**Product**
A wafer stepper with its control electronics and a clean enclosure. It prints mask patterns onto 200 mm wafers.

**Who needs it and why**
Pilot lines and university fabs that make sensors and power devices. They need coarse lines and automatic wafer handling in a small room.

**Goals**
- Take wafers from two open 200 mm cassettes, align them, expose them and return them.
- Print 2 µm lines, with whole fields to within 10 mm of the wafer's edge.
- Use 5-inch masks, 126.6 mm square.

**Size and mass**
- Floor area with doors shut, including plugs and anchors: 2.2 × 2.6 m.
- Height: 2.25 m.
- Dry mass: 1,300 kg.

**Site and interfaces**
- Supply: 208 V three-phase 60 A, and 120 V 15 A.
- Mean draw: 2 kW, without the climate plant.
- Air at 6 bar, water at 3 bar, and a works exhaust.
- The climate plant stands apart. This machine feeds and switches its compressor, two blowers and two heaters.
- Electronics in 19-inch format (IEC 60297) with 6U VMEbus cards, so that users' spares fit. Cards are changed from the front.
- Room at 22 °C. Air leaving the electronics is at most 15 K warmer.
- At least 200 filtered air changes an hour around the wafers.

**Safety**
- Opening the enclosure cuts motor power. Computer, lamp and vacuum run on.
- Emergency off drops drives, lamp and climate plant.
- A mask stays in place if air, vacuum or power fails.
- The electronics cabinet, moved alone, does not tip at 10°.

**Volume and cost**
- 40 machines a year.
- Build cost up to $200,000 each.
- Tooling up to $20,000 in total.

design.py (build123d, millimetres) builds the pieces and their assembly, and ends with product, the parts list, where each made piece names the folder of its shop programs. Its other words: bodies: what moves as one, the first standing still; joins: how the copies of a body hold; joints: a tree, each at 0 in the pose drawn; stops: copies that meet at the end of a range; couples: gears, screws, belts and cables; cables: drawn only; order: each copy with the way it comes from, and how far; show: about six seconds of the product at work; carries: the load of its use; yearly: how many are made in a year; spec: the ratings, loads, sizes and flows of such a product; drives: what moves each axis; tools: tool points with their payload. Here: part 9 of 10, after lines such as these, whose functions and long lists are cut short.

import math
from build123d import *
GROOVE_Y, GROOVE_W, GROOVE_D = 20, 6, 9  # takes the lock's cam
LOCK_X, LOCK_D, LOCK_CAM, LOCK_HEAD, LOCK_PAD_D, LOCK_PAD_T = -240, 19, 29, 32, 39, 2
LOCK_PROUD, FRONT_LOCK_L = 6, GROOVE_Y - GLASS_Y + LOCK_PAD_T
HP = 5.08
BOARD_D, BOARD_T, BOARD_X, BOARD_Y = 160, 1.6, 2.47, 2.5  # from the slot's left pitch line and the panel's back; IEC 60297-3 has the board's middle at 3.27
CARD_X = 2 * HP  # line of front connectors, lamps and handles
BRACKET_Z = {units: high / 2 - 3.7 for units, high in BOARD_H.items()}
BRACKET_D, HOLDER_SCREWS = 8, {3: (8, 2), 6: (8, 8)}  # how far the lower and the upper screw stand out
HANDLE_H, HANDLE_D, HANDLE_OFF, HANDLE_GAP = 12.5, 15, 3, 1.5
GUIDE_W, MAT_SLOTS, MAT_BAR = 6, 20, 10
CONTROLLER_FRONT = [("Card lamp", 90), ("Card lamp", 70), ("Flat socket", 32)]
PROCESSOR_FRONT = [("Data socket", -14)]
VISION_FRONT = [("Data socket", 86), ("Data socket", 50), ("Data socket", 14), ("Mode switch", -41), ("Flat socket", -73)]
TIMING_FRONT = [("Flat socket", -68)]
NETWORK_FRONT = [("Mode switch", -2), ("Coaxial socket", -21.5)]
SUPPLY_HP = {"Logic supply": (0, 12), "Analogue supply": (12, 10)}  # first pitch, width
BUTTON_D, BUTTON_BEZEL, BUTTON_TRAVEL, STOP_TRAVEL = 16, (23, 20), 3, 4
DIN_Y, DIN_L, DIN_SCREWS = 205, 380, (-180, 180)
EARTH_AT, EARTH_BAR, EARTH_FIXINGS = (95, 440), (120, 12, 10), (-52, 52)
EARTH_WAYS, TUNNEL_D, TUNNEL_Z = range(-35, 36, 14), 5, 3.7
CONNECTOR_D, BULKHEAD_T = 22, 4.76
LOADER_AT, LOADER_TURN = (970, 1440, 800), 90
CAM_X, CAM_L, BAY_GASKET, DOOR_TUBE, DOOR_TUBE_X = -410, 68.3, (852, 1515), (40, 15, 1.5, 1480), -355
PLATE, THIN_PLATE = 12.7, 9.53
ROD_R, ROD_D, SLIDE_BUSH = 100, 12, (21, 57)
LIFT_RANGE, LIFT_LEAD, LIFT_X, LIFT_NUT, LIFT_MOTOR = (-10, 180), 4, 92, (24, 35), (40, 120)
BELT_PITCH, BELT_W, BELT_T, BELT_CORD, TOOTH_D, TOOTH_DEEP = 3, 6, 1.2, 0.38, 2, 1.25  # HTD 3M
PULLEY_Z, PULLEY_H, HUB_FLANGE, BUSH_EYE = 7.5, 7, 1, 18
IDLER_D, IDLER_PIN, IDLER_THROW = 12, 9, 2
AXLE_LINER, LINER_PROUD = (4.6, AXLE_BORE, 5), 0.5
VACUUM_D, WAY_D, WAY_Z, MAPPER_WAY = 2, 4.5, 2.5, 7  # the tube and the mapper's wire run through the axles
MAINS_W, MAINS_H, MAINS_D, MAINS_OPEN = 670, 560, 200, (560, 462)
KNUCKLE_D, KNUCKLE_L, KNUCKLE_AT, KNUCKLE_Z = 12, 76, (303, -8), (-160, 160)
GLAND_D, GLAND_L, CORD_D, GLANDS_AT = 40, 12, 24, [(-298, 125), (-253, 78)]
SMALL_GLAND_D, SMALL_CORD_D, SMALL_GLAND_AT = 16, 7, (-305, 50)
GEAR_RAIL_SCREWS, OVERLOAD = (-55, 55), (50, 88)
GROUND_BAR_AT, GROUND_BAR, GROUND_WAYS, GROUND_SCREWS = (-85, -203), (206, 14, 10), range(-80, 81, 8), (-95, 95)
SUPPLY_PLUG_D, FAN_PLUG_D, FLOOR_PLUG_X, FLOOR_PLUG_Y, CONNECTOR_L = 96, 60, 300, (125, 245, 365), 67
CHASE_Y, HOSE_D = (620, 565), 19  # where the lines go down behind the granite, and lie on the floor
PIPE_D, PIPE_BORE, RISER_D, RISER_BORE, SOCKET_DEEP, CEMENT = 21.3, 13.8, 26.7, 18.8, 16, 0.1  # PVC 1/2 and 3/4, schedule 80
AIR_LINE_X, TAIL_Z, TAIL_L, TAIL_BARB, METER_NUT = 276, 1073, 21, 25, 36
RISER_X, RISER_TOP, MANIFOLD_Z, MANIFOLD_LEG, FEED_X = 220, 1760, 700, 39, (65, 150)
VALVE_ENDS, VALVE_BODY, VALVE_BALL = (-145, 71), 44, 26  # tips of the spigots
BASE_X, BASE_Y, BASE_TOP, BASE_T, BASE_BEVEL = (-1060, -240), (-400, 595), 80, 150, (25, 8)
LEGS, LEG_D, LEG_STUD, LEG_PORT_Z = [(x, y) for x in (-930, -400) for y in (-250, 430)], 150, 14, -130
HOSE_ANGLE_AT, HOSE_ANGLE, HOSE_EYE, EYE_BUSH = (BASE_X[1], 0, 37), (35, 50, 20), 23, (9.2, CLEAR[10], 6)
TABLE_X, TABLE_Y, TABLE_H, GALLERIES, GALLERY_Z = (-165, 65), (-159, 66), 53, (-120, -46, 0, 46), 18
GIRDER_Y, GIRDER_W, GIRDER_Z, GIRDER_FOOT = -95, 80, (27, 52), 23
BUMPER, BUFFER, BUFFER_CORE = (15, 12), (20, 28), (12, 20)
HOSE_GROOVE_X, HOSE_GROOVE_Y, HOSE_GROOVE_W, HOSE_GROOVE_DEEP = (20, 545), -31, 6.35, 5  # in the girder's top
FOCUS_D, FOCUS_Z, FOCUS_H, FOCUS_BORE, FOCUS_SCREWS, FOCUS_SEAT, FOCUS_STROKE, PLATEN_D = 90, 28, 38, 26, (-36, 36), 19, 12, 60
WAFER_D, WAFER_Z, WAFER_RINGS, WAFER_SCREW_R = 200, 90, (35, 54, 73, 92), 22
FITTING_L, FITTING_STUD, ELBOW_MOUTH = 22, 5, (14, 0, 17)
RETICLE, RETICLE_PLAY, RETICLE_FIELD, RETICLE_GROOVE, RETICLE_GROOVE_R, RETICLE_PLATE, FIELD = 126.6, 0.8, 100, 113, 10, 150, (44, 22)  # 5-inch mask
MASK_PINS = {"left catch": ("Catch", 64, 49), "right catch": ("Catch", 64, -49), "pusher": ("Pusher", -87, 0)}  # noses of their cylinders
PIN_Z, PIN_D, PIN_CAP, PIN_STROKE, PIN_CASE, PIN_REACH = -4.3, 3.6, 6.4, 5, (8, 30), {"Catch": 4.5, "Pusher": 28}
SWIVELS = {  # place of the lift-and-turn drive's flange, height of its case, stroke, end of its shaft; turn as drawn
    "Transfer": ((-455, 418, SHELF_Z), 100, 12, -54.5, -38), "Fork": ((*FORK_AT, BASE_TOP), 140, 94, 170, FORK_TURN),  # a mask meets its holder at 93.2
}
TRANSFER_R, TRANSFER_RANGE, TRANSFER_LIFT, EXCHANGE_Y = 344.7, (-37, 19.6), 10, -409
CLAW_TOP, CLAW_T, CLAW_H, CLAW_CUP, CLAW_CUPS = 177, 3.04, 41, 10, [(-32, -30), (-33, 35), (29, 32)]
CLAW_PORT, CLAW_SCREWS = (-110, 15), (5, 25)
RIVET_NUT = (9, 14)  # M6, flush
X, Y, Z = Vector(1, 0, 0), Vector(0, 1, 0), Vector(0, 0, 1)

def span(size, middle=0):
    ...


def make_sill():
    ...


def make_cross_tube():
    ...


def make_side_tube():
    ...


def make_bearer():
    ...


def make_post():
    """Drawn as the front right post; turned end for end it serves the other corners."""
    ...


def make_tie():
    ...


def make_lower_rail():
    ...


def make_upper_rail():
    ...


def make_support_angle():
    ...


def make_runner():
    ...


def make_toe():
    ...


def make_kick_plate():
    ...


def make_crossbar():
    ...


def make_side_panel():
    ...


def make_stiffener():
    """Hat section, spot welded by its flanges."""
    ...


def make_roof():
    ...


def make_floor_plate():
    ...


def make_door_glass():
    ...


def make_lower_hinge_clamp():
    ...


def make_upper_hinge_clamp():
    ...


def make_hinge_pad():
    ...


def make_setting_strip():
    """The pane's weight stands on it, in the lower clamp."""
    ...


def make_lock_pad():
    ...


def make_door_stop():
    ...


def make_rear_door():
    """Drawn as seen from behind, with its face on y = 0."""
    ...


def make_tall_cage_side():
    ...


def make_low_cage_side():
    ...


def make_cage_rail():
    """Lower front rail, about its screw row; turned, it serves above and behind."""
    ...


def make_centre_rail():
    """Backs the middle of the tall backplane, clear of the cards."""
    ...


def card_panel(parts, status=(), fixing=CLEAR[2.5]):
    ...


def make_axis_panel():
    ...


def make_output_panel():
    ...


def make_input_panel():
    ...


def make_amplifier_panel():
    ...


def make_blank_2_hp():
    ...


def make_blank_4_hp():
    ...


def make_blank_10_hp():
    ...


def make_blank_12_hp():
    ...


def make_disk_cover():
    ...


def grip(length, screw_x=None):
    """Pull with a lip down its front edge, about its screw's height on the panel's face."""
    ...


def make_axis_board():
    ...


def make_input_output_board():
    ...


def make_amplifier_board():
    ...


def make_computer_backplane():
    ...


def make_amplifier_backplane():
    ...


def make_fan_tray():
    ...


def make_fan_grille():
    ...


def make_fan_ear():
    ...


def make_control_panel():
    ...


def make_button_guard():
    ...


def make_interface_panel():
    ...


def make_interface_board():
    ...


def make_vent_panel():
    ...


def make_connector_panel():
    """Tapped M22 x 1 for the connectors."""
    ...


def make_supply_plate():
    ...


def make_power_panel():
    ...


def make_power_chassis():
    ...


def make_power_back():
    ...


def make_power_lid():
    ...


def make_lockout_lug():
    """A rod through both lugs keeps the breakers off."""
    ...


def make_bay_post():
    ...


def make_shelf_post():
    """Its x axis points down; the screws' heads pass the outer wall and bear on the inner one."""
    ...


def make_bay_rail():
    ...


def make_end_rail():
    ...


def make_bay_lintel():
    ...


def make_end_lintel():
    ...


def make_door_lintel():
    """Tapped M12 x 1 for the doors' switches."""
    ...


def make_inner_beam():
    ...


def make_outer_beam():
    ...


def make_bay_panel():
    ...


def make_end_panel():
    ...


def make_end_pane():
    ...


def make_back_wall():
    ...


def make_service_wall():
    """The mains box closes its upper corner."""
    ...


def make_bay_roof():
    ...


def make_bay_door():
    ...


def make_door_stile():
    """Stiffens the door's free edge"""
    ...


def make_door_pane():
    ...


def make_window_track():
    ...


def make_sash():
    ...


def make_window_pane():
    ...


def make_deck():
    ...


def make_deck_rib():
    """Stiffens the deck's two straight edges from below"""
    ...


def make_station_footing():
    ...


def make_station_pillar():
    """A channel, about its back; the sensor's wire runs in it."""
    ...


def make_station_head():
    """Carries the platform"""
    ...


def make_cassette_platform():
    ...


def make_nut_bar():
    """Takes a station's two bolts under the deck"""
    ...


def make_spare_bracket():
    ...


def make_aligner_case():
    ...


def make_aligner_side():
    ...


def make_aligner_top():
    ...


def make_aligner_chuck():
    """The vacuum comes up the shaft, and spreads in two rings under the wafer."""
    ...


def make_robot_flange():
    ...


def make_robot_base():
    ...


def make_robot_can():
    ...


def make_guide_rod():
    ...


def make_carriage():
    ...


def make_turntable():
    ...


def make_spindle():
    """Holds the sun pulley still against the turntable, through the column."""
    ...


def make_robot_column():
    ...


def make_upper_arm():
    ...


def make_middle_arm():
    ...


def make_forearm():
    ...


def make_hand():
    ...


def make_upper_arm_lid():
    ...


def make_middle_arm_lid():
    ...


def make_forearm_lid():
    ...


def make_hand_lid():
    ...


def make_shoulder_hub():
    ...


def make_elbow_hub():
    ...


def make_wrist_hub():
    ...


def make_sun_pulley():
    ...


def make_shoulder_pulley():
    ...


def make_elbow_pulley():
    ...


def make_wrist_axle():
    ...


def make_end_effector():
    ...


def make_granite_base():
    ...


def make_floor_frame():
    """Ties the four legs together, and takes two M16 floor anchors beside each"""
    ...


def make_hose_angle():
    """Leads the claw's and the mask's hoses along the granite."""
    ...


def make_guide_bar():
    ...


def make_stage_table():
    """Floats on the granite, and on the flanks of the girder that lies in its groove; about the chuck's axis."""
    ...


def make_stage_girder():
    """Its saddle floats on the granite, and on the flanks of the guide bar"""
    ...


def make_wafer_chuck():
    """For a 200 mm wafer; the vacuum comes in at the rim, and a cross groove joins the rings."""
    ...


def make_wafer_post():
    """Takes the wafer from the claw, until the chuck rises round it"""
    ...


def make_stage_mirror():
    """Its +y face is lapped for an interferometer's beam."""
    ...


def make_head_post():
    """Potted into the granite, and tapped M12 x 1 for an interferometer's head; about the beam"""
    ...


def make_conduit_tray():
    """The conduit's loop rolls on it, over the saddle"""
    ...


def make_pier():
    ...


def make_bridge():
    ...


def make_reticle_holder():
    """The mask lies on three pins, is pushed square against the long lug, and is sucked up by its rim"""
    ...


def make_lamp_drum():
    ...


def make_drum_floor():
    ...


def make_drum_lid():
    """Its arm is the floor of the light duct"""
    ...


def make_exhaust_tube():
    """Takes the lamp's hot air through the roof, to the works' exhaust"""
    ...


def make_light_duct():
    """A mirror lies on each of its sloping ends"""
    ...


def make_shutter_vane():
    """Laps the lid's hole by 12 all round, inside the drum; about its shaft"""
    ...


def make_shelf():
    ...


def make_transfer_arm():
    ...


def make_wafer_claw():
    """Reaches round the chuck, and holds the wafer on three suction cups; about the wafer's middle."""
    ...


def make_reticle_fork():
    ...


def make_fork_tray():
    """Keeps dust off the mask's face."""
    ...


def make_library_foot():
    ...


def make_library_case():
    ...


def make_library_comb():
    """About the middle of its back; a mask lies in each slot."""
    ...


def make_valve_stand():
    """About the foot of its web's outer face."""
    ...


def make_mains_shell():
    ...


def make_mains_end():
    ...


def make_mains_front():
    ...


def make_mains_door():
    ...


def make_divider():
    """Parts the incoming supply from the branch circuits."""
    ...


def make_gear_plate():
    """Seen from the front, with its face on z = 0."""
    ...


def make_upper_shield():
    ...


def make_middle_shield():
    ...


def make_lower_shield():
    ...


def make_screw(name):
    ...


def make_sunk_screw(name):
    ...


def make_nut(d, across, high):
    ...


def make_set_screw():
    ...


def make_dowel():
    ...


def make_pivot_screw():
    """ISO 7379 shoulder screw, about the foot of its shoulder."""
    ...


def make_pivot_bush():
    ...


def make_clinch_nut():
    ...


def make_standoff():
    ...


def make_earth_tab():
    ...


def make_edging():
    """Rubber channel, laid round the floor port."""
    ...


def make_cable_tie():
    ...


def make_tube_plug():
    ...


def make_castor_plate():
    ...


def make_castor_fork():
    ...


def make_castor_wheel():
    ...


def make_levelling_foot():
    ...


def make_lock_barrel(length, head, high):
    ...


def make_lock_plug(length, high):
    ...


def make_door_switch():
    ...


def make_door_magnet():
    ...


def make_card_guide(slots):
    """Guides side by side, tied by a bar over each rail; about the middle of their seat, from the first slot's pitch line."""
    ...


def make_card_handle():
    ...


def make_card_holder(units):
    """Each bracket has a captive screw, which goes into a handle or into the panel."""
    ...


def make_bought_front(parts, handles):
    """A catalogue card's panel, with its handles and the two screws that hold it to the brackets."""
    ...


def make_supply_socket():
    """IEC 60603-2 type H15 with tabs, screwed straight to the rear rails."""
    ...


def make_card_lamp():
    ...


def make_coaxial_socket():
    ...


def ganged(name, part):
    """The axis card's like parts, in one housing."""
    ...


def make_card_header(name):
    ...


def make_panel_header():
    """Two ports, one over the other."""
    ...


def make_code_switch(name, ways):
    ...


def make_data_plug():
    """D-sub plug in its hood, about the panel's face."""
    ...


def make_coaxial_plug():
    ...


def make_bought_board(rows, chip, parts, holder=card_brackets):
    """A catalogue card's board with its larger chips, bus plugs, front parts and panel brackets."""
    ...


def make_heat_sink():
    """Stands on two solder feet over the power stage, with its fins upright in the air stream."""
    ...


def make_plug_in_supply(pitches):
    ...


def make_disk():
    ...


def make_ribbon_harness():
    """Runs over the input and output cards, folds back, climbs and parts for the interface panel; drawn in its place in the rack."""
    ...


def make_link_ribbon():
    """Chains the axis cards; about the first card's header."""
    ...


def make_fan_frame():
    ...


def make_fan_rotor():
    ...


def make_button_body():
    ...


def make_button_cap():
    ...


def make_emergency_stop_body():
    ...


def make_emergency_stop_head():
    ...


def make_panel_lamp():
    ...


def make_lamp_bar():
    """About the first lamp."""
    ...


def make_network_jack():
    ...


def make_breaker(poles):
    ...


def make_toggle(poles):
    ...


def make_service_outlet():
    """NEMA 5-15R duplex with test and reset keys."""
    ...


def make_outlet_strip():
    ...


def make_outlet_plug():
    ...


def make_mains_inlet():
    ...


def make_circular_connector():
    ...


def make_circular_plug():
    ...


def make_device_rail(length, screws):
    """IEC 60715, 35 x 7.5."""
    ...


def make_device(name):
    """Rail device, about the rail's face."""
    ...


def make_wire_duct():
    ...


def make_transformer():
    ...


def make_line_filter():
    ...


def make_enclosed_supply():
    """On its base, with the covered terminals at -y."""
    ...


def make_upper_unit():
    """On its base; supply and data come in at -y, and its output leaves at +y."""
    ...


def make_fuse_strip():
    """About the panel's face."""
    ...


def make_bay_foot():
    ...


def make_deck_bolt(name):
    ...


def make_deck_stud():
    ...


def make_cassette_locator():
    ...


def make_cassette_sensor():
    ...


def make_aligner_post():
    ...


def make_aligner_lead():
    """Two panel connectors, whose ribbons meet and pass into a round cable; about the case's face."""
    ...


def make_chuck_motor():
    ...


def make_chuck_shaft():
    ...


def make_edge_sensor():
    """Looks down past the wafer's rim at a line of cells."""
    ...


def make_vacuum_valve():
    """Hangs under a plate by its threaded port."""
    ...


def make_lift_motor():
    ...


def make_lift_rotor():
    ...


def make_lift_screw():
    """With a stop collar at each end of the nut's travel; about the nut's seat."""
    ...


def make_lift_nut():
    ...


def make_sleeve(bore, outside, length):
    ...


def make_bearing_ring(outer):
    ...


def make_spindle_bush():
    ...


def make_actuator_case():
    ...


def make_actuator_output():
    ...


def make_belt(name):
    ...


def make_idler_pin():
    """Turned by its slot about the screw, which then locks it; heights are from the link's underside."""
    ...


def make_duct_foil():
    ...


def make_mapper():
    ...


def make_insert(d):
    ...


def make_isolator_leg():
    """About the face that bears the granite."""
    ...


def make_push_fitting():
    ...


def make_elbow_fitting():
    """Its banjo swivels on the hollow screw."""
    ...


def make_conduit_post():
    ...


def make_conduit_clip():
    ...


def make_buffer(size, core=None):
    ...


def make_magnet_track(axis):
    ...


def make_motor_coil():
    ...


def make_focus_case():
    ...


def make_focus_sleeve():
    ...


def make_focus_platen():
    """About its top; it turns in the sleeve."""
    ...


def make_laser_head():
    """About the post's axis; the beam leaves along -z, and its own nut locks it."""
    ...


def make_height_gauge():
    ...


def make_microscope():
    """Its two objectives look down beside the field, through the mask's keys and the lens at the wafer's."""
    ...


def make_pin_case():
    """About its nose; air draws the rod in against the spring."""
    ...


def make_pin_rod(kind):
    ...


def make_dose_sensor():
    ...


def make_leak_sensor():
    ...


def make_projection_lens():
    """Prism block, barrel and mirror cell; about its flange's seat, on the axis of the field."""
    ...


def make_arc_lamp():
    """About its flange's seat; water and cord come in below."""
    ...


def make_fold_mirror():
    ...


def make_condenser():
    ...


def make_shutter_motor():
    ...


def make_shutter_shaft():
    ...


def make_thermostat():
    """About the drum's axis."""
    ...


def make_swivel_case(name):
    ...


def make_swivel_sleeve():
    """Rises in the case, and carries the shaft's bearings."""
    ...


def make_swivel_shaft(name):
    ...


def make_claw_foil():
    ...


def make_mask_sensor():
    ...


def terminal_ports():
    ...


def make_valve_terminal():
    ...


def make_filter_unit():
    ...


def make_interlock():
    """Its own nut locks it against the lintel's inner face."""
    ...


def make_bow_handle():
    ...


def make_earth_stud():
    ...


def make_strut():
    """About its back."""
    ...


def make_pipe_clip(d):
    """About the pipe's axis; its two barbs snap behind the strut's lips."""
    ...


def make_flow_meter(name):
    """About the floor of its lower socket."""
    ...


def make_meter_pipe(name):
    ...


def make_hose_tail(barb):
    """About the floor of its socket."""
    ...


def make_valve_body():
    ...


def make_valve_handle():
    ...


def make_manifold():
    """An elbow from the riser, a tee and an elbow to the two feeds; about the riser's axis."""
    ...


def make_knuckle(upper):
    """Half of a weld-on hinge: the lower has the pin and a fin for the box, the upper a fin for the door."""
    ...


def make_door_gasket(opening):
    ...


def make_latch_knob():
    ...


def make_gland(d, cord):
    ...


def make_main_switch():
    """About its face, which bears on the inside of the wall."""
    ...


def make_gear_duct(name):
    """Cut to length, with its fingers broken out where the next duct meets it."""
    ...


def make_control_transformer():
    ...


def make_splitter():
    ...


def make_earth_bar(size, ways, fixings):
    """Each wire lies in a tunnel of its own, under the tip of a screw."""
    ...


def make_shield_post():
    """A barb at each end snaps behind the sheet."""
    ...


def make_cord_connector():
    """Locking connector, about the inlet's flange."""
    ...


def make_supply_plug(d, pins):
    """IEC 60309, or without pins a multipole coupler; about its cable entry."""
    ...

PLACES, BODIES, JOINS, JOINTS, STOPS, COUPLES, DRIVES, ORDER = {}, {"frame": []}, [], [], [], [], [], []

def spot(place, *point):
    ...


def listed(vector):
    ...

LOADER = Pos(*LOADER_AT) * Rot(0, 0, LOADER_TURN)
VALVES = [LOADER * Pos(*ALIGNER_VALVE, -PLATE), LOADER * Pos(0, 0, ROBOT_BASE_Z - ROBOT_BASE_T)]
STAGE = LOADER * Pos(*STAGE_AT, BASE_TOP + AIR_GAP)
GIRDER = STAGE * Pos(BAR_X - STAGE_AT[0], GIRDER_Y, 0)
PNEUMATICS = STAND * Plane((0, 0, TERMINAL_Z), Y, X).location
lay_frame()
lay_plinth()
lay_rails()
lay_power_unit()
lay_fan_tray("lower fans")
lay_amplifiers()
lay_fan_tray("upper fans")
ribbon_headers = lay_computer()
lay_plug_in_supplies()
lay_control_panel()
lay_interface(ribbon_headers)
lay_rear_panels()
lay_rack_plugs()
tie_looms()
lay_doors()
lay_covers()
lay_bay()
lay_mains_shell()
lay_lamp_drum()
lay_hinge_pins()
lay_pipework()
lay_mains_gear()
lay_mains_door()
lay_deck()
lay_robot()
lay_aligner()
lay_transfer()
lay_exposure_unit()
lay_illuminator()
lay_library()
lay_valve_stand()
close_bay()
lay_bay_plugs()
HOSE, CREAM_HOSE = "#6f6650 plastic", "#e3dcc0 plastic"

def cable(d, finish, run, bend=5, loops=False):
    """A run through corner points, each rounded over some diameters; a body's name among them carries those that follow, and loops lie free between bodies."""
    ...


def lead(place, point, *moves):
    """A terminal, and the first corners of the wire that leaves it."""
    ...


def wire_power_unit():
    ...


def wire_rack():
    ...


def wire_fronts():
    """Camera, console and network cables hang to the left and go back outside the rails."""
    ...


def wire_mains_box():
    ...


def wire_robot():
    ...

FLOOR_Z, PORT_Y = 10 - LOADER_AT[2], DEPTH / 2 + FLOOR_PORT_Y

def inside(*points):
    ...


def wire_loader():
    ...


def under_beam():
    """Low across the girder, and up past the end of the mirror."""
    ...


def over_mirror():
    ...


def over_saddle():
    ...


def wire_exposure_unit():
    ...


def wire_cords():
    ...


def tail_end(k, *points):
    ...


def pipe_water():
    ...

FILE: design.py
def pipe_air():
    def port(k, z):
        return lead(PNEUMATICS, terminal_ports()[k], X * (12 + 4.5 * k), Y * (z - spot(LOADER.inverse() * PNEUMATICS, *terminal_ports()[k]).Z))

    def through_eye(k):
        x, z = HOSE_ANGLE_AT[0] + HOSE_EYE + 4.4 * (k % 2 - 0.5), HOSE_ANGLE_AT[2]
        return port(k, z) + inside((x, -250, z), (x, 150, z), (BASE_X[1] + 5 + 4.4 * (k % 2), 190, z), (BASE_X[1] + 5 + 4.4 * (k % 2), 500, z))

    def to_stage(k, run):
        cable(4, "clear", run + port(k, FLOOR_Z)[::-1], 4, True)

    inlet = port(0, FLOOR_Z)
    cable(10, CREAM_HOSE, tail_end(-1, (AIR_LINE_X, 0, 500), (400, -65, 330), (510, -25, 150), (510, 0, 10), (510, 280, 10)) + inside((-1085, CHASE_Y[1], FLOOR_Z), (-150, CHASE_Y[1], FLOOR_Z)) + inlet[::-1], 10)
    for leg in PLACES["Isolator leg"]:
        end = lead(leg, (LEG_D / 2 + 25, 0, LEG_PORT_Z + 25), X * 40, Y * (-130 if leg.position.X > LOADER_AT[0] else -340))
        cable(4, "clear", end + inside((BASE_X[1], spot(LOADER.inverse(), *end[-1]).Y, LEG_PORT_Z + 25)) + port(4, LEG_PORT_Z + 25)[::-1], 10)
    for k, valve in enumerate(VALVES, 2):
        end = lead(valve, (0, 0, -62), Z * -60, X * (10 - 70 * (k - 2)))
        cable(4, "clear", end + inside((-135, -100, end[-1].Z - LOADER_AT[2])) + port(k, end[-1].Z - LOADER_AT[2])[::-1], 10)
    *elbows, foot = (lead(elbow, ELBOW_MOUTH, X * 17) for elbow in PLACES["Elbow fitting"])
    for (mouth, _), valve in zip(elbows, (4, 3, 5, 4)):
        to_stage(valve, ["stage x", mouth, mouth + Z * 25, *under_beam()])
    in_groove = [spot(GIRDER, x, HOSE_GROOVE_Y, GIRDER_Z[1] + z) for x, z in ((HOSE_GROOVE_X[1] - 25, -2.5), (HOSE_GROOVE_X[0] + 35, -2.5), (HOSE_GROOVE_X[0], 12))]
    for run in (*elbows[len(GALLERIES):], foot + in_groove):
        to_stage(4, ["stage y", *run, *over_saddle()])
    to_stage(6, ["theta", *lead(STAGE, (-WAFER_D / 2 - FITTING_L, 0, WAFER_Z - PLATE / 2), X * -10), *over_mirror()])
    arm = lead(PLACES["Transfer arm"][0], (TRANSFER_R + CLAW_PORT[0], 42, THIN_PLATE / 2), Vector(-190, -14))
    claw = ["transfer swing", *lead(PLACES["Wafer claw"][0], (*CLAW_PORT, CLAW_T), Z * 12), *arm]
    cable(VACUUM_D, "clear", [*claw, "frame", *inside((-380, 500, 208), (BASE_X[1] + 9, 500, 208)), *through_eye(7)[::-1]], 10)
    mask = lead(PLACES["Reticle holder"][0], (-RETICLE_GROOVE / 2, 0, PLATE + FITTING_L), Z * 180)
    over_drum = inside((-440, 30, 590), (-520, 300, 590), (-440, 585, 590), (-320, 585, 560), (-320, 585, 260), (-130, 545, 260), (-130, 520, 180), (BASE_X[1] + 5, 520, 120))
    cable(4, "clear", mask + over_drum + through_eye(8)[::-1], 10)
    for case, (kind, _, _) in zip(PLACES["Pin cylinder"], MASK_PINS.values()):
        start = lead(case, (0, 0, -PIN_CASE[1] - 4), Z * -20)
        cable(VACUUM_D, "clear", [*start, start[-1] + Z * 220, *over_drum[kind == "Catch":], *through_eye(1)[::-1]], 10)


wire_power_unit()
wire_rack()
wire_fronts()
wire_mains_box()
wire_robot()
wire_loader()
wire_exposure_unit()
wire_cords()
pipe_water()
pipe_air()


def copies(piece, shape):
    return [place * shape for place in PLACES[piece]]


if __name__ == "__main__":
    assembly = Compound(children=[
        *copies("Sill", make_sill()),  # Sill
        *copies("Cross tube", make_cross_tube()),  # Cross tube
        *copies("Side tube", make_side_tube()),  # Side tube
        *copies("Bearer", make_bearer()),  # Bearer
        *copies("Post", make_post()),  # Post
        *copies("Tie", make_tie()),  # Tie
        *copies("Lower rail", make_lower_rail()),  # Lower rail
        *copies("Upper rail", make_upper_rail()),  # Upper rail
        *copies("Support angle", make_support_angle()),  # Support angle
        *copies("Runner", make_runner()),  # Runner
        *copies("Toe", make_toe()),  # Toe
        *copies("Kick plate", make_kick_plate()),  # Kick plate
        *copies("Crossbar", make_crossbar()),  # Crossbar
        *copies("Side panel", make_side_panel()),  # Side panel
        *copies("Stiffener", make_stiffener()),  # Stiffener
        *copies("Roof", make_roof()),  # Roof
        *copies("Floor plate", make_floor_plate()),  # Floor plate
        *copies("Door glass", make_door_glass()),  # Door glass
        *copies("Lower hinge clamp", make_lower_hinge_clamp()),  # Lower hinge clamp
        *copies("Upper hinge clamp", make_upper_hinge_clamp()),  # Upper hinge clamp
        *copies("Hinge pad", make_hinge_pad()),  # Hinge pad
        *copies("Setting strip", make_setting_strip()),  # Setting strip
        *copies("Lock pad", make_lock_pad()),  # Lock pad
        *copies("Door stop", make_door_stop()),  # Door stop
        *copies("Rear door", make_rear_door()),  # Rear door
        *copies("Tall cage side", make_tall_cage_side()),  # Tall cage side
        *copies("Low cage side", make_low_cage_side()),  # Low cage side
        *copies("Cage rail", make_cage_rail()),  # Cage rail
        *copies("Centre rail", make_centre_rail()),  # Centre rail
        *copies("Axis panel", make_axis_panel()),  # Axis panel
        *copies("Output panel", make_output_panel()),  # Output panel
        *copies("Input panel", make_input_panel()),  # Input panel
        *copies("Amplifier panel", make_amplifier_panel()),  # Amplifier panel
        *copies("Blank 2 HP", make_blank_2_hp()),  # Blank 2 HP
        *copies("Blank 4 HP", make_blank_4_hp()),  # Blank 4 HP
        *copies("Blank 10 HP", make_blank_10_hp()),  # Blank 10 HP
        *copies("Blank 12 HP", make_blank_12_hp()),  # Blank 12 HP
        *copies("Disk cover", make_disk_cover()),  # Disk cover
        *copies("Axis board", make_axis_board()),  # Axis board
        *copies("Input output board", make_input_output_board()),  # Input output board
        *copies("Amplifier board", make_amplifier_board()),  # Amplifier board
        *copies("Computer backplane", make_computer_backplane()),  # Computer backplane
        *copies("Amplifier backplane", make_amplifier_backplane()),  # Amplifier backplane
        *copies("Interface board", make_interface_board()),  # Interface board
        *copies("Fan tray", make_fan_tray()),  # Fan tray
        *copies("Fan grille", make_fan_grille()),  # Fan grille
        *copies("Fan ear", make_fan_ear()),  # Fan ear
        *copies("Control panel", make_control_panel()),  # Control panel
        *copies("Button guard", make_button_guard()),  # Button guard
        *copies("Interface panel", make_interface_panel()),  # Interface panel
        *copies("Vent panel", make_vent_panel()),  # Vent panel
        *copies("Connector panel", make_connector_panel()),  # Connector panel
        *copies("Supply plate", make_supply_plate()),  # Supply plate
        *copies("Power panel", make_power_panel()),  # Power panel
        *copies("Power chassis", make_power_chassis()),  # Power chassis
        *copies("Power back", make_power_back()),  # Power back
        *copies("Power lid", make_power_lid()),  # Power lid
        *copies("Lockout lug", make_lockout_lug()),  # Lockout lug
        *copies("Bay post", make_bay_post()),  # Bay post
        *copies("Bay rail", make_bay_rail()),  # Bay rail
        *copies("Bay lintel", make_bay_lintel()),  # Bay lintel
        *copies("Inner beam", make_inner_beam()),  # Inner beam
        *copies("Outer beam", make_outer_beam()),  # Outer beam
        *copies("Bay panel", make_bay_panel()),  # Bay panel
        *copies("Window track", make_window_track()),  # Window track
        *copies("Sash", make_sash()),  # Sash
        *copies("Window pane", make_window_pane()),  # Window pane
        *copies("Deck", make_deck()),  # Deck
        *copies("Deck rib", make_deck_rib()),  # Deck rib
        *copies("Station footing", make_station_footing()),  # Station footing
        *copies("Station pillar", make_station_pillar()),  # Station pillar
        *copies("Station head", make_station_head()),  # Station head
        *copies("Cassette platform", make_cassette_platform()),  # Cassette platform
        *copies("Nut bar", make_nut_bar()),  # Nut bar
        *copies("Spare bracket", make_spare_bracket()),  # Spare bracket
        *copies("Aligner case", make_aligner_case()),  # Aligner case
        *copies("Aligner side", make_aligner_side()),  # Aligner side
        *copies("Aligner top", make_aligner_top()),  # Aligner top
        *copies("Aligner chuck", make_aligner_chuck()),  # Aligner chuck
        *copies("Robot flange", make_robot_flange()),  # Robot flange
        *copies("Robot base", make_robot_base()),  # Robot base
        *copies("Robot can", make_robot_can()),  # Robot can
        *copies("Guide rod", make_guide_rod()),  # Guide rod
        *copies("Carriage", make_carriage()),  # Carriage
        *copies("Turntable", make_turntable()),  # Turntable
        *copies("Spindle", make_spindle()),  # Spindle
        *copies("Robot column", make_robot_column()),  # Robot column
        *copies("Upper arm", make_upper_arm()),  # Upper arm
        *copies("Middle arm", make_middle_arm()),  # Middle arm
        *copies("Forearm", make_forearm()),  # Forearm
        *copies("Hand", make_hand()),  # Hand
        *copies("Upper arm lid", make_upper_arm_lid()),  # Upper arm lid
        *copies("Middle arm lid", make_middle_arm_lid()),  # Middle arm lid
        *copies("Forearm lid", make_forearm_lid()),  # Forearm lid
        *copies("Hand lid", make_hand_lid()),  # Hand lid
        *copies("Shoulder hub", make_shoulder_hub()),  # Shoulder hub
        *copies("Elbow hub", make_elbow_hub()),  # Elbow hub
        *copies("Wrist hub", make_wrist_hub()),  # Wrist hub
        *copies("Sun pulley", make_sun_pulley()),  # Sun pulley
        *copies("Shoulder pulley", make_shoulder_pulley()),  # Shoulder pulley
        *copies("Elbow pulley", make_elbow_pulley()),  # Elbow pulley
        *copies("Wrist axle", make_wrist_axle()),  # Wrist axle
        *copies("End effector", make_end_effector()),  # End effector
        *copies("Mains shell", make_mains_shell()),  # Mains shell
        *copies("Mains end", make_mains_end()),  # Mains end
        *copies("Mains front", make_mains_front()),  # Mains front
        *copies("Mains door", make_mains_door()),  # Mains door
        *copies("Divider", make_divider()),  # Divider
        *copies("Gear plate", make_gear_plate()),  # Gear plate
        *copies("Upper shield", make_upper_shield()),  # Upper shield
        *copies("Middle shield", make_middle_shield()),  # Middle shield
        *copies("Lower shield", make_lower_shield()),  # Lower shield
        *copies("Shelf post", make_shelf_post()),  # Shelf post
        *copies("End rail", make_end_rail()),  # End rail
        *copies("End lintel", make_end_lintel()),  # End lintel
        *copies("Door lintel", make_door_lintel()),  # Door lintel
        *copies("End panel", make_end_panel()),  # End panel
        *copies("End pane", make_end_pane()),  # End pane
        *copies("Back wall", make_back_wall()),  # Back wall
        *copies("Service wall", make_service_wall()),  # Service wall
        *copies("Bay roof", make_bay_roof()),  # Bay roof
        *copies("Bay door", make_bay_door()),  # Bay door
        *copies("Door pane", make_door_pane()),  # Door pane
        *copies("Granite base", make_granite_base()),  # Granite base
        *copies("Hose angle", make_hose_angle()),  # Hose angle
        *copies("Guide bar", make_guide_bar()),  # Guide bar
        *copies("Stage table", make_stage_table()),  # Stage table
        *copies("Stage girder", make_stage_girder()),  # Stage girder
        *copies("Wafer chuck", make_wafer_chuck()),  # Wafer chuck
        *copies("Wafer post", make_wafer_post()),  # Wafer post
        *copies("Pier", make_pier()),  # Pier
        *copies("Bridge", make_bridge()),  # Bridge
        *copies("Reticle holder", make_reticle_holder()),  # Reticle holder
        *copies("Lamp drum", make_lamp_drum()),  # Lamp drum
        *copies("Drum floor", make_drum_floor()),  # Drum floor
        *copies("Drum lid", make_drum_lid()),  # Drum lid
        *copies("Light duct", make_light_duct()),  # Light duct
        *copies("Shutter vane", make_shutter_vane()),  # Shutter vane
        *copies("Shelf", make_shelf()),  # Shelf
        *copies("Transfer arm", make_transfer_arm()),  # Transfer arm
        *copies("Wafer claw", make_wafer_claw()),  # Wafer claw
        *copies("Reticle fork", make_reticle_fork()),  # Reticle fork
        *copies("Fork tray", make_fork_tray()),  # Fork tray
        *copies("Library foot", make_library_foot()),  # Library foot
        *copies("Library case", make_library_case()),  # Library case
        *copies("Library comb", make_library_comb()),  # Library comb
        *copies("Valve stand", make_valve_stand()),  # Valve stand
        *copies("Floor frame", make_floor_frame()),  # Floor frame
        *copies("Stage mirror", make_stage_mirror()),  # Stage mirror
        *copies("Head post", make_head_post()),  # Head post
        *copies("Conduit tray", make_conduit_tray()),  # Conduit tray
        *copies("Exhaust tube", make_exhaust_tube()),  # Exhaust tube
        *copies("Door stile", make_door_stile()),  # Door stile
        *copies("Rack screw", make_screw("Rack screw")),  # Rack screw
        *copies("Frame screw", make_screw("Frame screw")),  # Frame screw
        *copies("Post screw", make_screw("Post screw")),  # Post screw
        *copies("Cover screw", make_screw("Cover screw")),  # Cover screw
        *copies("Rail screw", make_screw("Rail screw")),  # Rail screw
        *copies("Chassis screw", make_screw("Chassis screw")),  # Chassis screw
        *copies("Fan screw", make_screw("Fan screw")),  # Fan screw
        *copies("Small screw", make_screw("Small screw")),  # Small screw
        *copies("Cage screw", make_screw("Cage screw")),  # Cage screw
        *copies("Earth screw", make_screw("Earth screw")),  # Earth screw
        *copies("Set screw", make_set_screw()),  # Set screw
        *copies("Foot nut", make_nut(12, 18, 10.8)),  # Foot nut
        *copies("Clinch nut", make_clinch_nut()),  # Clinch nut
        *copies("Pivot screw", make_pivot_screw()),  # Pivot screw
        *copies("Pivot bush", make_pivot_bush()),  # Pivot bush
        *copies("Standoff", make_standoff()),  # Standoff
        *copies("Earth tab", make_earth_tab()),  # Earth tab
        *copies("Edging", make_edging()),  # Edging
        *copies("Cable tie", make_cable_tie()),  # Cable tie
        *copies("Tube plug", make_tube_plug()),  # Tube plug
        *copies("Castor plate", make_castor_plate()),  # Castor plate
        *copies("Castor fork", make_castor_fork()),  # Castor fork
        *copies("Castor wheel", make_castor_wheel()),  # Castor wheel
        *copies("Levelling foot", make_levelling_foot()),  # Levelling foot
        *copies("Front lock barrel", make_lock_barrel(FRONT_LOCK_L, LOCK_HEAD, LOCK_PROUD)),  # Front lock barrel
        *copies("Front lock plug", make_lock_plug(FRONT_LOCK_L, LOCK_PROUD)),  # Front lock plug
        *copies("Rear lock barrel", make_lock_barrel(GROOVE_Y, LOCK_HEAD, LOCK_PROUD)),  # Rear lock barrel
        *copies("Rear lock plug", make_lock_plug(GROOVE_Y, LOCK_PROUD)),  # Rear lock plug
        *copies("Lock nut", make_nut(LOCK_D, 22, 3)),  # Lock nut
        *copies("Door switch", make_door_switch()),  # Door switch
        *copies("Door magnet", make_door_magnet()),  # Door magnet
        *copies("Card guide", make_card_guide(1)),  # Card guide
        *copies("Guide mat", make_card_guide(MAT_SLOTS)),  # Guide mat
        *copies("Card handle", make_card_handle()),  # Card handle
        *copies("Black card handle", make_card_handle()),  # Black card handle
        *copies("Card holder 3U", make_card_holder(3)),  # Card holder 3U
        *copies("Card holder 6U", make_card_holder(6)),  # Card holder 6U
        *copies("Supply socket", make_supply_socket()),  # Supply socket
        *copies("Lamp array", ganged("Card lamp", make_card_lamp())),  # Lamp array
        *copies("Twin coaxial socket", ganged("Coaxial socket", make_coaxial_socket())),  # Twin coaxial socket
        *copies("Link header", make_card_header("Link header")),  # Link header
        *copies("Ribbon header", make_card_header("Ribbon header")),  # Ribbon header
        *copies("Panel header", make_panel_header()),  # Panel header
        *copies("Address switch", make_code_switch("Address switch", 12)),  # Address switch
        *copies("Data plug", make_data_plug()),  # Data plug
        *copies("Coaxial plug", make_coaxial_plug()),  # Coaxial plug
        *copies("Network jack", make_network_jack()),  # Network jack
        *copies("Heat sink", make_heat_sink()),  # Heat sink
        *copies("Controller card", make_bought_board(4, 20, CONTROLLER_FRONT)),  # Controller card
        *copies("Controller front", make_bought_front(CONTROLLER_FRONT, False)),  # Controller front
        *copies("Processor card", make_bought_board(3, 34, PROCESSOR_FRONT, make_card_holder)),  # Processor card
        *copies("Processor front", card_panel(PROCESSOR_FRONT)),  # Processor front
        *copies("Vision card", make_bought_board(4, 30, VISION_FRONT)),  # Vision card
        *copies("Vision front", make_bought_front(VISION_FRONT, True)),  # Vision front
        *copies("Timing card", make_bought_board(6, 22, TIMING_FRONT)),  # Timing card
        *copies("Timing front", make_bought_front(TIMING_FRONT, True)),  # Timing front
        *copies("Network card", make_bought_board(5, 24, NETWORK_FRONT)),  # Network card
        *copies("Network front", make_bought_front(NETWORK_FRONT, True)),  # Network front
        *copies("Logic supply", make_plug_in_supply(SUPPLY_HP["Logic supply"][1])),  # Logic supply

        *copies("Logic supply handle", grip(SUPPLY_HP["Logic supply"][1] * HP - HANDLE_GAP)),  # Logic supply handle
        *copies("Analogue supply", make_plug_in_supply(SUPPLY_HP["Analogue supply"][1])),  # Analogue supply
        *copies("Analogue supply handle", grip(SUPPLY_HP["Analogue supply"][1] * HP - HANDLE_GAP)),  # Analogue supply handle
        *copies("Disk", make_disk()),  # Disk
        *copies("Ribbon harness", make_ribbon_harness()),  # Ribbon harness
        *copies("Link ribbon", make_link_ribbon()),  # Link ribbon
        *copies("Fan frame", make_fan_frame()),  # Fan frame
        *copies("Fan rotor", make_fan_rotor()),  # Fan rotor
        *copies("Button body", make_button_body()),  # Button body
        *copies("White cap", make_button_cap()),  # White cap
        *copies("Green cap", make_button_cap()),  # Green cap
        *copies("Red cap", make_button_cap()),  # Red cap
        *copies("Emergency stop body", make_emergency_stop_body()),  # Emergency stop body
        *copies("Emergency stop head", make_emergency_stop_head()),  # Emergency stop head
        *copies("Button nut", make_nut(BUTTON_D, 19, 3)),  # Button nut
        *copies("Amber lamp", make_panel_lamp()),  # Amber lamp
        *copies("Green lamp", make_lamp_bar()),  # Green lamp
        *copies("Breaker 1 pole", make_breaker(1)),  # Breaker 1 pole
        *copies("Toggle 1 pole", make_toggle(1)),  # Toggle 1 pole
        *copies("Breaker 2 pole", make_breaker(2)),  # Breaker 2 pole
        *copies("Toggle 2 pole", make_toggle(2)),  # Toggle 2 pole
        *copies("Breaker 3 pole", make_breaker(3)),  # Breaker 3 pole
        *copies("Toggle 3 pole", make_toggle(3)),  # Toggle 3 pole
        *copies("Service outlet", make_service_outlet()),  # Service outlet
        *copies("Outlet strip", make_outlet_strip()),  # Outlet strip
        *copies("Outlet plug", make_outlet_plug()),  # Outlet plug
        *copies("Circular plug", make_circular_plug()),  # Circular plug
        *copies("Mains inlet", make_mains_inlet()),  # Mains inlet
        *copies("Circular connector", make_circular_connector()),  # Circular connector
        *copies("Connector nut", make_nut(CONNECTOR_D, 27, 4)),  # Connector nut
        *copies("Device rail", make_device_rail(DIN_L, DIN_SCREWS)),  # Device rail
        *copies("End stop", make_device("End stop")),  # End stop
        *copies("Fuse holder", make_device("Fuse holder")),  # Fuse holder
        *copies("Control supply", make_device("Control supply")),  # Control supply
        *copies("Safety relay", make_device("Safety relay")),  # Safety relay
        *copies("Contactor", make_device("Contactor")),  # Contactor
        *copies("Terminal", make_device("Terminal")),  # Terminal
        *copies("Wire duct", make_wire_duct()),  # Wire duct
        *copies("Transformer", make_transformer()),  # Transformer
        *copies("Line filter", make_line_filter()),  # Line filter
        *copies("Earth bar", make_earth_bar(EARTH_BAR, EARTH_WAYS, EARTH_FIXINGS)),  # Earth bar
        *copies("Supply 5 V", make_enclosed_supply()),  # Supply 5 V
        *copies("Supply 24 V", make_enclosed_supply()),  # Supply 24 V
        *copies("Supply 36 V", make_enclosed_supply()),  # Supply 36 V
        *copies("Lamp supply", make_upper_unit()),  # Lamp supply
        *copies("Laser unit", make_upper_unit()),  # Laser unit
        *copies("Fuse strip", make_fuse_strip()),  # Fuse strip
        *copies("Lid screw", make_screw("Lid screw")),  # Lid screw
        *copies("Motor screw", make_screw("Motor screw")),  # Motor screw
        *copies("Spindle screw", make_screw("Spindle screw")),  # Spindle screw
        *copies("Wrist screw", make_screw("Wrist screw")),  # Wrist screw
        *copies("Axle screw", make_screw("Axle screw")),  # Axle screw
        *copies("Drive screw", make_screw("Drive screw")),  # Drive screw
        *copies("Rod foot screw", make_screw("Rod foot screw")),  # Rod foot screw
        *copies("Index bolt", make_deck_bolt("Index bolt")),  # Index bolt
        *copies("Station bolt", make_deck_bolt("Station bolt")),  # Station bolt
        *copies("Hub screw", make_sunk_screw("Hub screw")),  # Hub screw
        *copies("Rib screw", make_sunk_screw("Rib screw")),  # Rib screw
        *copies("Rod head screw", make_sunk_screw("Rod head screw")),  # Rod head screw
        *copies("Platform screw", make_sunk_screw("Platform screw")),  # Platform screw
        *copies("Flange screw", make_sunk_screw("Flange screw")),  # Flange screw
        *copies("Deck stud", make_deck_stud()),  # Deck stud
        *copies("Bay foot", make_bay_foot()),  # Bay foot
        *copies("Cassette locator", make_cassette_locator()),  # Cassette locator
        *copies("Cassette sensor", make_cassette_sensor()),  # Cassette sensor
        *copies("Sensor nut", make_nut(8, 13, 4)),  # Sensor nut
        *copies("Aligner post", make_aligner_post()),  # Aligner post
        *copies("Aligner lead", make_aligner_lead()),  # Aligner lead
        *copies("Chuck motor", make_chuck_motor()),  # Chuck motor
        *copies("Chuck shaft", make_chuck_shaft()),  # Chuck shaft
        *copies("Edge sensor", make_edge_sensor()),  # Edge sensor
        *copies("Vacuum valve", make_vacuum_valve()),  # Vacuum valve
        *copies("Lift motor", make_lift_motor()),  # Lift motor
        *copies("Lift rotor", make_lift_rotor()),  # Lift rotor
        *copies("Lift screw", make_lift_screw()),  # Lift screw
        *copies("Lift nut", make_lift_nut()),  # Lift nut
        *copies("Slide bush", make_sleeve(ROD_D + 0.04, *SLIDE_BUSH)),  # Slide bush
        *copies("Actuator case", make_actuator_case()),  # Actuator case
        *copies("Actuator output", make_actuator_output()),  # Actuator output
        *copies("Spindle bush", make_spindle_bush()),  # Spindle bush
        *copies("Axle liner", make_sleeve(*AXLE_LINER)),  # Axle liner
        *copies("Outer ring", make_bearing_ring(True)),  # Outer ring
        *copies("Inner ring", make_bearing_ring(False)),  # Inner ring
        *copies("Upper arm belt", make_belt("Upper arm")),  # Upper arm belt
        *copies("Middle arm belt", make_belt("Middle arm")),  # Middle arm belt
        *copies("Forearm belt", make_belt("Forearm")),  # Forearm belt
        *copies("Idler pin", make_idler_pin()),  # Idler pin
        *copies("Idler roller", make_sleeve(IDLER_PIN, IDLER_D, PULLEY_H)),  # Idler roller
        *copies("Dowel", make_dowel()),  # Dowel
        *copies("Duct foil", make_duct_foil()),  # Duct foil
        *copies("Mapper", make_mapper()),  # Mapper
        *copies("Hinge pin", make_knuckle(False)),  # Hinge pin
        *copies("Hinge socket", make_knuckle(True)),  # Hinge socket
        *copies("Door gasket", make_door_gasket(MAINS_OPEN)),  # Door gasket
        *copies("Gland", make_gland(GLAND_D, CORD_D)),  # Gland
        *copies("Small gland", make_gland(SMALL_GLAND_D, SMALL_CORD_D)),  # Small gland
        *copies("Small gland nut", make_nut(SMALL_GLAND_D, 20, 3)),  # Small gland nut
        *copies("Gland nut", make_nut(GLAND_D, 46, 5)),  # Gland nut
        *copies("Main switch", make_main_switch()),  # Main switch
        *copies("Main toggle", make_toggle(2)),  # Main toggle
        *copies("Gear rail 210", make_device_rail(210, GEAR_RAIL_SCREWS)),  # Gear rail 210
        *copies("Gear rail 255", make_device_rail(255, GEAR_RAIL_SCREWS)),  # Gear rail 255
        *copies("Rail breaker 1 pole", make_device("Rail breaker 1 pole")),  # Rail breaker 1 pole
        *copies("Rail breaker 2 pole", make_device("Rail breaker 2 pole")),  # Rail breaker 2 pole
        *copies("Rail breaker 3 pole", make_device("Rail breaker 3 pole")),  # Rail breaker 3 pole
        *copies("Plug-in relay", make_device("Plug-in relay")),  # Plug-in relay
        *copies("Power terminal", make_device("Power terminal")),  # Power terminal
        *copies("Motor starter", make_device("Motor starter")),  # Motor starter
        *copies("Fuse holder 3 pole", make_device("Fuse holder 3 pole")),  # Fuse holder 3 pole
        *copies("Upper duct", make_gear_duct("Upper")),  # Upper duct
        *copies("Jog duct", make_gear_duct("Jog")),  # Jog duct
        *copies("Short duct", make_gear_duct("Short")),  # Short duct
        *copies("Riser duct", make_gear_duct("Riser")),  # Riser duct
        *copies("Lower duct", make_gear_duct("Lower")),  # Lower duct
        *copies("Control transformer", make_control_transformer()),  # Control transformer
        *copies("Splitter", make_splitter()),  # Splitter
        *copies("Ground bar", make_earth_bar(GROUND_BAR, GROUND_WAYS, GROUND_SCREWS)),  # Ground bar
        *copies("Shield post", make_shield_post()),  # Shield post
        *copies("Cord connector", make_cord_connector()),  # Cord connector
        *copies("Supply plug", make_supply_plug(SUPPLY_PLUG_D, 4)),  # Supply plug
        *copies("Fan plug", make_supply_plug(FAN_PLUG_D, 3)),  # Fan plug
        *copies("Plant coupler", make_supply_plug(SUPPLY_PLUG_D, 0)),  # Plant coupler
        *copies("Sensor screw", make_sunk_screw("Sensor screw")),  # Sensor screw
        *copies("Mounting screw", make_screw("Mounting screw")),  # Mounting screw
        *copies("Bridge bolt", make_screw("Bridge bolt")),  # Bridge bolt
        *copies("Insert M6", make_insert(6)),  # Insert M6
        *copies("Insert M16", make_insert(16)),  # Insert M16
        *copies("Rivet nut", make_sleeve(6, *RIVET_NUT)),  # Rivet nut
        *copies("Eye bush", make_sleeve(*EYE_BUSH)),  # Eye bush
        *copies("Earth stud", make_earth_stud()),  # Earth stud
        *copies("Isolator leg", make_isolator_leg()),  # Isolator leg
        *copies("Push fitting", make_push_fitting()),  # Push fitting
        *copies("Elbow fitting", make_elbow_fitting()),  # Elbow fitting
        *copies("Conduit post", make_conduit_post()),  # Conduit post
        *copies("Conduit clip", make_conduit_clip()),  # Conduit clip
        *copies("Stage buffer", make_buffer(BUFFER, BUFFER_CORE)),  # Stage buffer
        *copies("Stage bumper", make_buffer(BUMPER)),  # Stage bumper
        *copies("X magnets", make_magnet_track("X")),  # X magnets
        *copies("Motor coil", make_motor_coil()),  # Motor coil
        *copies("Y magnets", make_magnet_track("Y")),  # Y magnets
        *copies("Focus case", make_focus_case()),  # Focus case
        *copies("Focus sleeve", make_focus_sleeve()),  # Focus sleeve
        *copies("Focus platen", make_focus_platen()),  # Focus platen
        *copies("Dose sensor", make_dose_sensor()),  # Dose sensor
        *copies("Leak sensor", make_leak_sensor()),  # Leak sensor
        *copies("Laser head", make_laser_head()),  # Laser head
        *copies("Height gauge", make_height_gauge()),  # Height gauge
        *copies("Alignment microscope", make_microscope()),  # Alignment microscope
        *copies("Pin cylinder", make_pin_case()),  # Pin cylinder
        *copies("Catch rod", make_pin_rod("Catch")),  # Catch rod
        *copies("Pusher rod", make_pin_rod("Pusher")),  # Pusher rod
        *copies("Projection lens", make_projection_lens()),  # Projection lens
        *copies("Arc lamp", make_arc_lamp()),  # Arc lamp
        *copies("Fold mirror", make_fold_mirror()),  # Fold mirror
        *copies("Condenser", make_condenser()),  # Condenser
        *copies("Shutter motor", make_shutter_motor()),  # Shutter motor
        *copies("Shutter shaft", make_shutter_shaft()),  # Shutter shaft
        *copies("Thermostat", make_thermostat()),  # Thermostat
        *copies("Transfer case", make_swivel_case("Transfer")),  # Transfer case
        *copies("Transfer sleeve", make_swivel_sleeve()),  # Transfer sleeve
        *copies("Transfer shaft", make_swivel_shaft("Transfer")),  # Transfer shaft
        *copies("Fork case", make_swivel_case("Fork")),  # Fork case
        *copies("Fork sleeve", make_swivel_sleeve()),  # Fork sleeve
        *copies("Fork shaft", make_swivel_shaft("Fork")),  # Fork shaft
        *copies("Claw foil", make_claw_foil()),  # Claw foil
        *copies("Mask sensor", make_mask_sensor()),  # Mask sensor
        *copies("Valve terminal", make_valve_terminal()),  # Valve terminal
        *copies("Filter unit", make_filter_unit()),  # Filter unit
        *copies("Interlock", make_interlock()),  # Interlock
        *copies("Sash switch", make_door_magnet()),  # Sash switch
        *copies("Bow handle", make_bow_handle()),  # Bow handle
        *copies("Bay gasket", make_door_gasket(BAY_GASKET)),  # Bay gasket
        *copies("Latch barrel", make_lock_barrel(CAM_L, LOCK_HEAD, LOCK_PROUD)),  # Latch barrel
        *copies("Latch knob", make_latch_knob()),  # Latch knob
        *copies("Strut", make_strut()),  # Strut
        *copies("Pipe clip", make_pipe_clip(PIPE_D)),  # Pipe clip
        *copies("Riser clip", make_pipe_clip(RISER_D)),  # Riser clip
        *copies("Wide meter", make_flow_meter("Wide meter")),  # Wide meter
        *copies("Narrow meter", make_flow_meter("Narrow meter")),  # Narrow meter
        *copies("Wide meter pipe", make_meter_pipe("Wide meter")),  # Wide meter pipe
        *copies("Narrow meter pipe", make_meter_pipe("Narrow meter")),  # Narrow meter pipe
        *copies("Air pipe", make_sleeve(PIPE_BORE, PIPE_D, RISER_TOP - TAIL_Z)),  # Air pipe
        *copies("Riser pipe", make_sleeve(RISER_BORE, RISER_D, RISER_TOP - MANIFOLD_Z - MANIFOLD_LEG)),  # Riser pipe
        *copies("Manifold", make_manifold()),  # Manifold
        *copies("Hose tail", make_hose_tail(PIPE_BORE)),  # Hose tail
        *copies("Air tail", make_hose_tail(7)),  # Air tail
        *copies("Water valve", make_valve_body()),  # Water valve
        *copies("Valve handle", make_valve_handle()),  # Valve handle
    ])


# ---------------------------------------------------------------- Product

def made(name, material, finish):
    return {name: {"folder": name.lower().replace(" ", "_"), "material": material, "finish": finish}}


def bought(name, material, finish, grams, tapped=None):
    return {"bought": name, "material": material, "finish": finish, "grams": grams, **({"threads": tapped} if tapped else {})}


def threads(d, pitch, length, points, way, male=False):
    return [{"male": male, "d": d, "pitch": pitch, "from": listed(point), "to": listed(Vector(point) + way * length)} for point in points]


def holder_threads(units):
    return [threads(2.5, 0.45, proud, [(0, 0, z)], -Y, True)[0] for z, proud in zip(span(2 * BRACKET_Z[units]), HOLDER_SCREWS[units])]


def fans_at(turns):
    return {entry["joint"]: 360 * turns for entry in DRIVES if entry["joint"].startswith("fan")}


def timing_belt(length):
    name = f"timing belt round-tooth 3 mm, {BELT_W} wide, endless, {length} long, {length // BELT_PITCH} teeth"
    return {**bought(name, "rubber", "black rubber", round(0.015 * length, 1)), "flexible": True}


STEEL, TUBE_STEEL, ZINC, HOUSING = "steel DC01", "mild steel S235", "zinc steel", "PBT-GF30 V0"
SHEET, PROFILE, BLOCK = "aluminium 5052-H32", "aluminium 6063-T6", "aluminium 6061-T6"
BLACK, DARK, LIGHT = "#1b1a18 paint", "#34322d paint", "#d6d3cb paint"
BLACK_PLASTIC, GREY_PLASTIC, GREEN_BOARD, DARK_BOARD = "black plastic", "light grey plastic", "#1d5c34 plastic", "#18221b plastic"
CASTOR = "swivel castor with stem M12 x 15 and 75 mm polyurethane wheel, 100 high, 75 kg"
FRONT_LOCK, REAR_LOCK = (f"cam lock 19 x {length}, cam {LOCK_CAM}, keyed alike" for length in (FRONT_LOCK_L, GROOVE_Y))
FAN = "axial fan with brushless motor and finger guard, closed corners, 120 x 38, 24 V 6.7 W, 185 m3/h"
BUTTON = "push button switch 16 mm, square, momentary, 24 V 3 A"
EMERGENCY_STOP = "emergency stop switch for a 16 mm hole, latching mushroom 30, 2 NC, 24 V 3 A"
LOGIC_SUPPLY = "plug-in power supply 3U 12 HP, 2 x 12 V, 100 W"
ANALOGUE_SUPPLY = "plug-in power supply 3U 10 HP, 2 x 15 V, 60 W"
STAINLESS, FREE_CUTTING, SHAFTING, ACRYLIC = "stainless steel 304", "stainless steel 303", "hardened shaft steel", "acrylic"
ANODISED, HARD_COAT, CREAM = "black anodised aluminium", "#857a68 paint", "#f1ebd2 plastic"
CHUCK_SERVO = "DC servo motor NEMA 17 with encoder, hollow shaft and rotary union, 36 V 30 W"
LIFT_SERVO = "DC servo motor 40 with encoder, brake, thrust bearings and a hollow shaft with cone clamp, 36 V 100 W"
BALL_SCREW = f"ball screw 12 x {LIFT_LEAD} with flanged nut and stop collars"
ACTUATOR = "hollow-shaft servo actuator, DC motor with encoder and strain wave gear 50 : 1, crossed roller bearing, 36 V 80 W"
BEARING_PAIR = "matched pair of angular ball bearings 71803, 17 x 26 x 10, sealed"
IDLER = f"eccentric belt tensioner with roller {IDLER_D} x {PULLEY_H}, throw {IDLER_THROW}, M3"
WELD_HINGE = f"weld-on lift-off hinge {KNUCKLE_D} x {KNUCKLE_L}, stainless"
MAIN_BREAKER = "moulded-case circuit breaker 3-pole 60 A 480 V"
GRANITE, DIABASE, PIPE_GREY = "granite", "#3a3532 granite", "#55534e plastic"
LINEAR_MOTOR = "slotless linear DC servo motor with read head, and a magnet track with 1 um scale and home mark, 36 V 40 W"
FOCUS_DRIVE = f"hollow lift-and-turn wafer actuator with piezo levelling, two DC servo motors with encoders and brake, stroke {FOCUS_STROKE}, 36 V 2 x 15 W"
PIN_CYLINDER = f"pneumatic pin cylinder M8 x 1, bore 6, stroke {PIN_STROKE}, spring extended, with a plastic tip cut to length"
DOOR_LATCH = f"quarter-turn cam latch with wing knob, 19 x {CAM_L:.0f}, cam {LOCK_CAM}"
SWIVEL_DRIVES = {name: f"lift-and-turn actuator, two geared DC servo motors with encoders and brake, stroke {sizes[2]}, 36 V 2 x 20 W" for name, sizes in SWIVELS.items()}
SHUTTER_SERVO = "DC servo motor 36 with encoder, return spring, nose M12 x 1 and a flatted shaft, 36 V 15 W"
WATER_VALVE = f"manual PVC plug valve 1/2 with unions and spigots, {VALVE_ENDS[1] - VALVE_ENDS[0]} long"
CARD_THREADS, CARD_SCREWS = (threads(2.5, 0.45, BRACKET_D, [(-BOARD_Y, z, CARD_X - BOARD_X) for z in span(2 * BRACKET_Z[6])], X * way, way < 0) for way in (1, -1))
FRONT_THREADS = threads(2.5, 0.45, BRACKET_D, [(CARD_X, 0, z) for z in span(2 * BRACKET_Z[6])], Y, True)
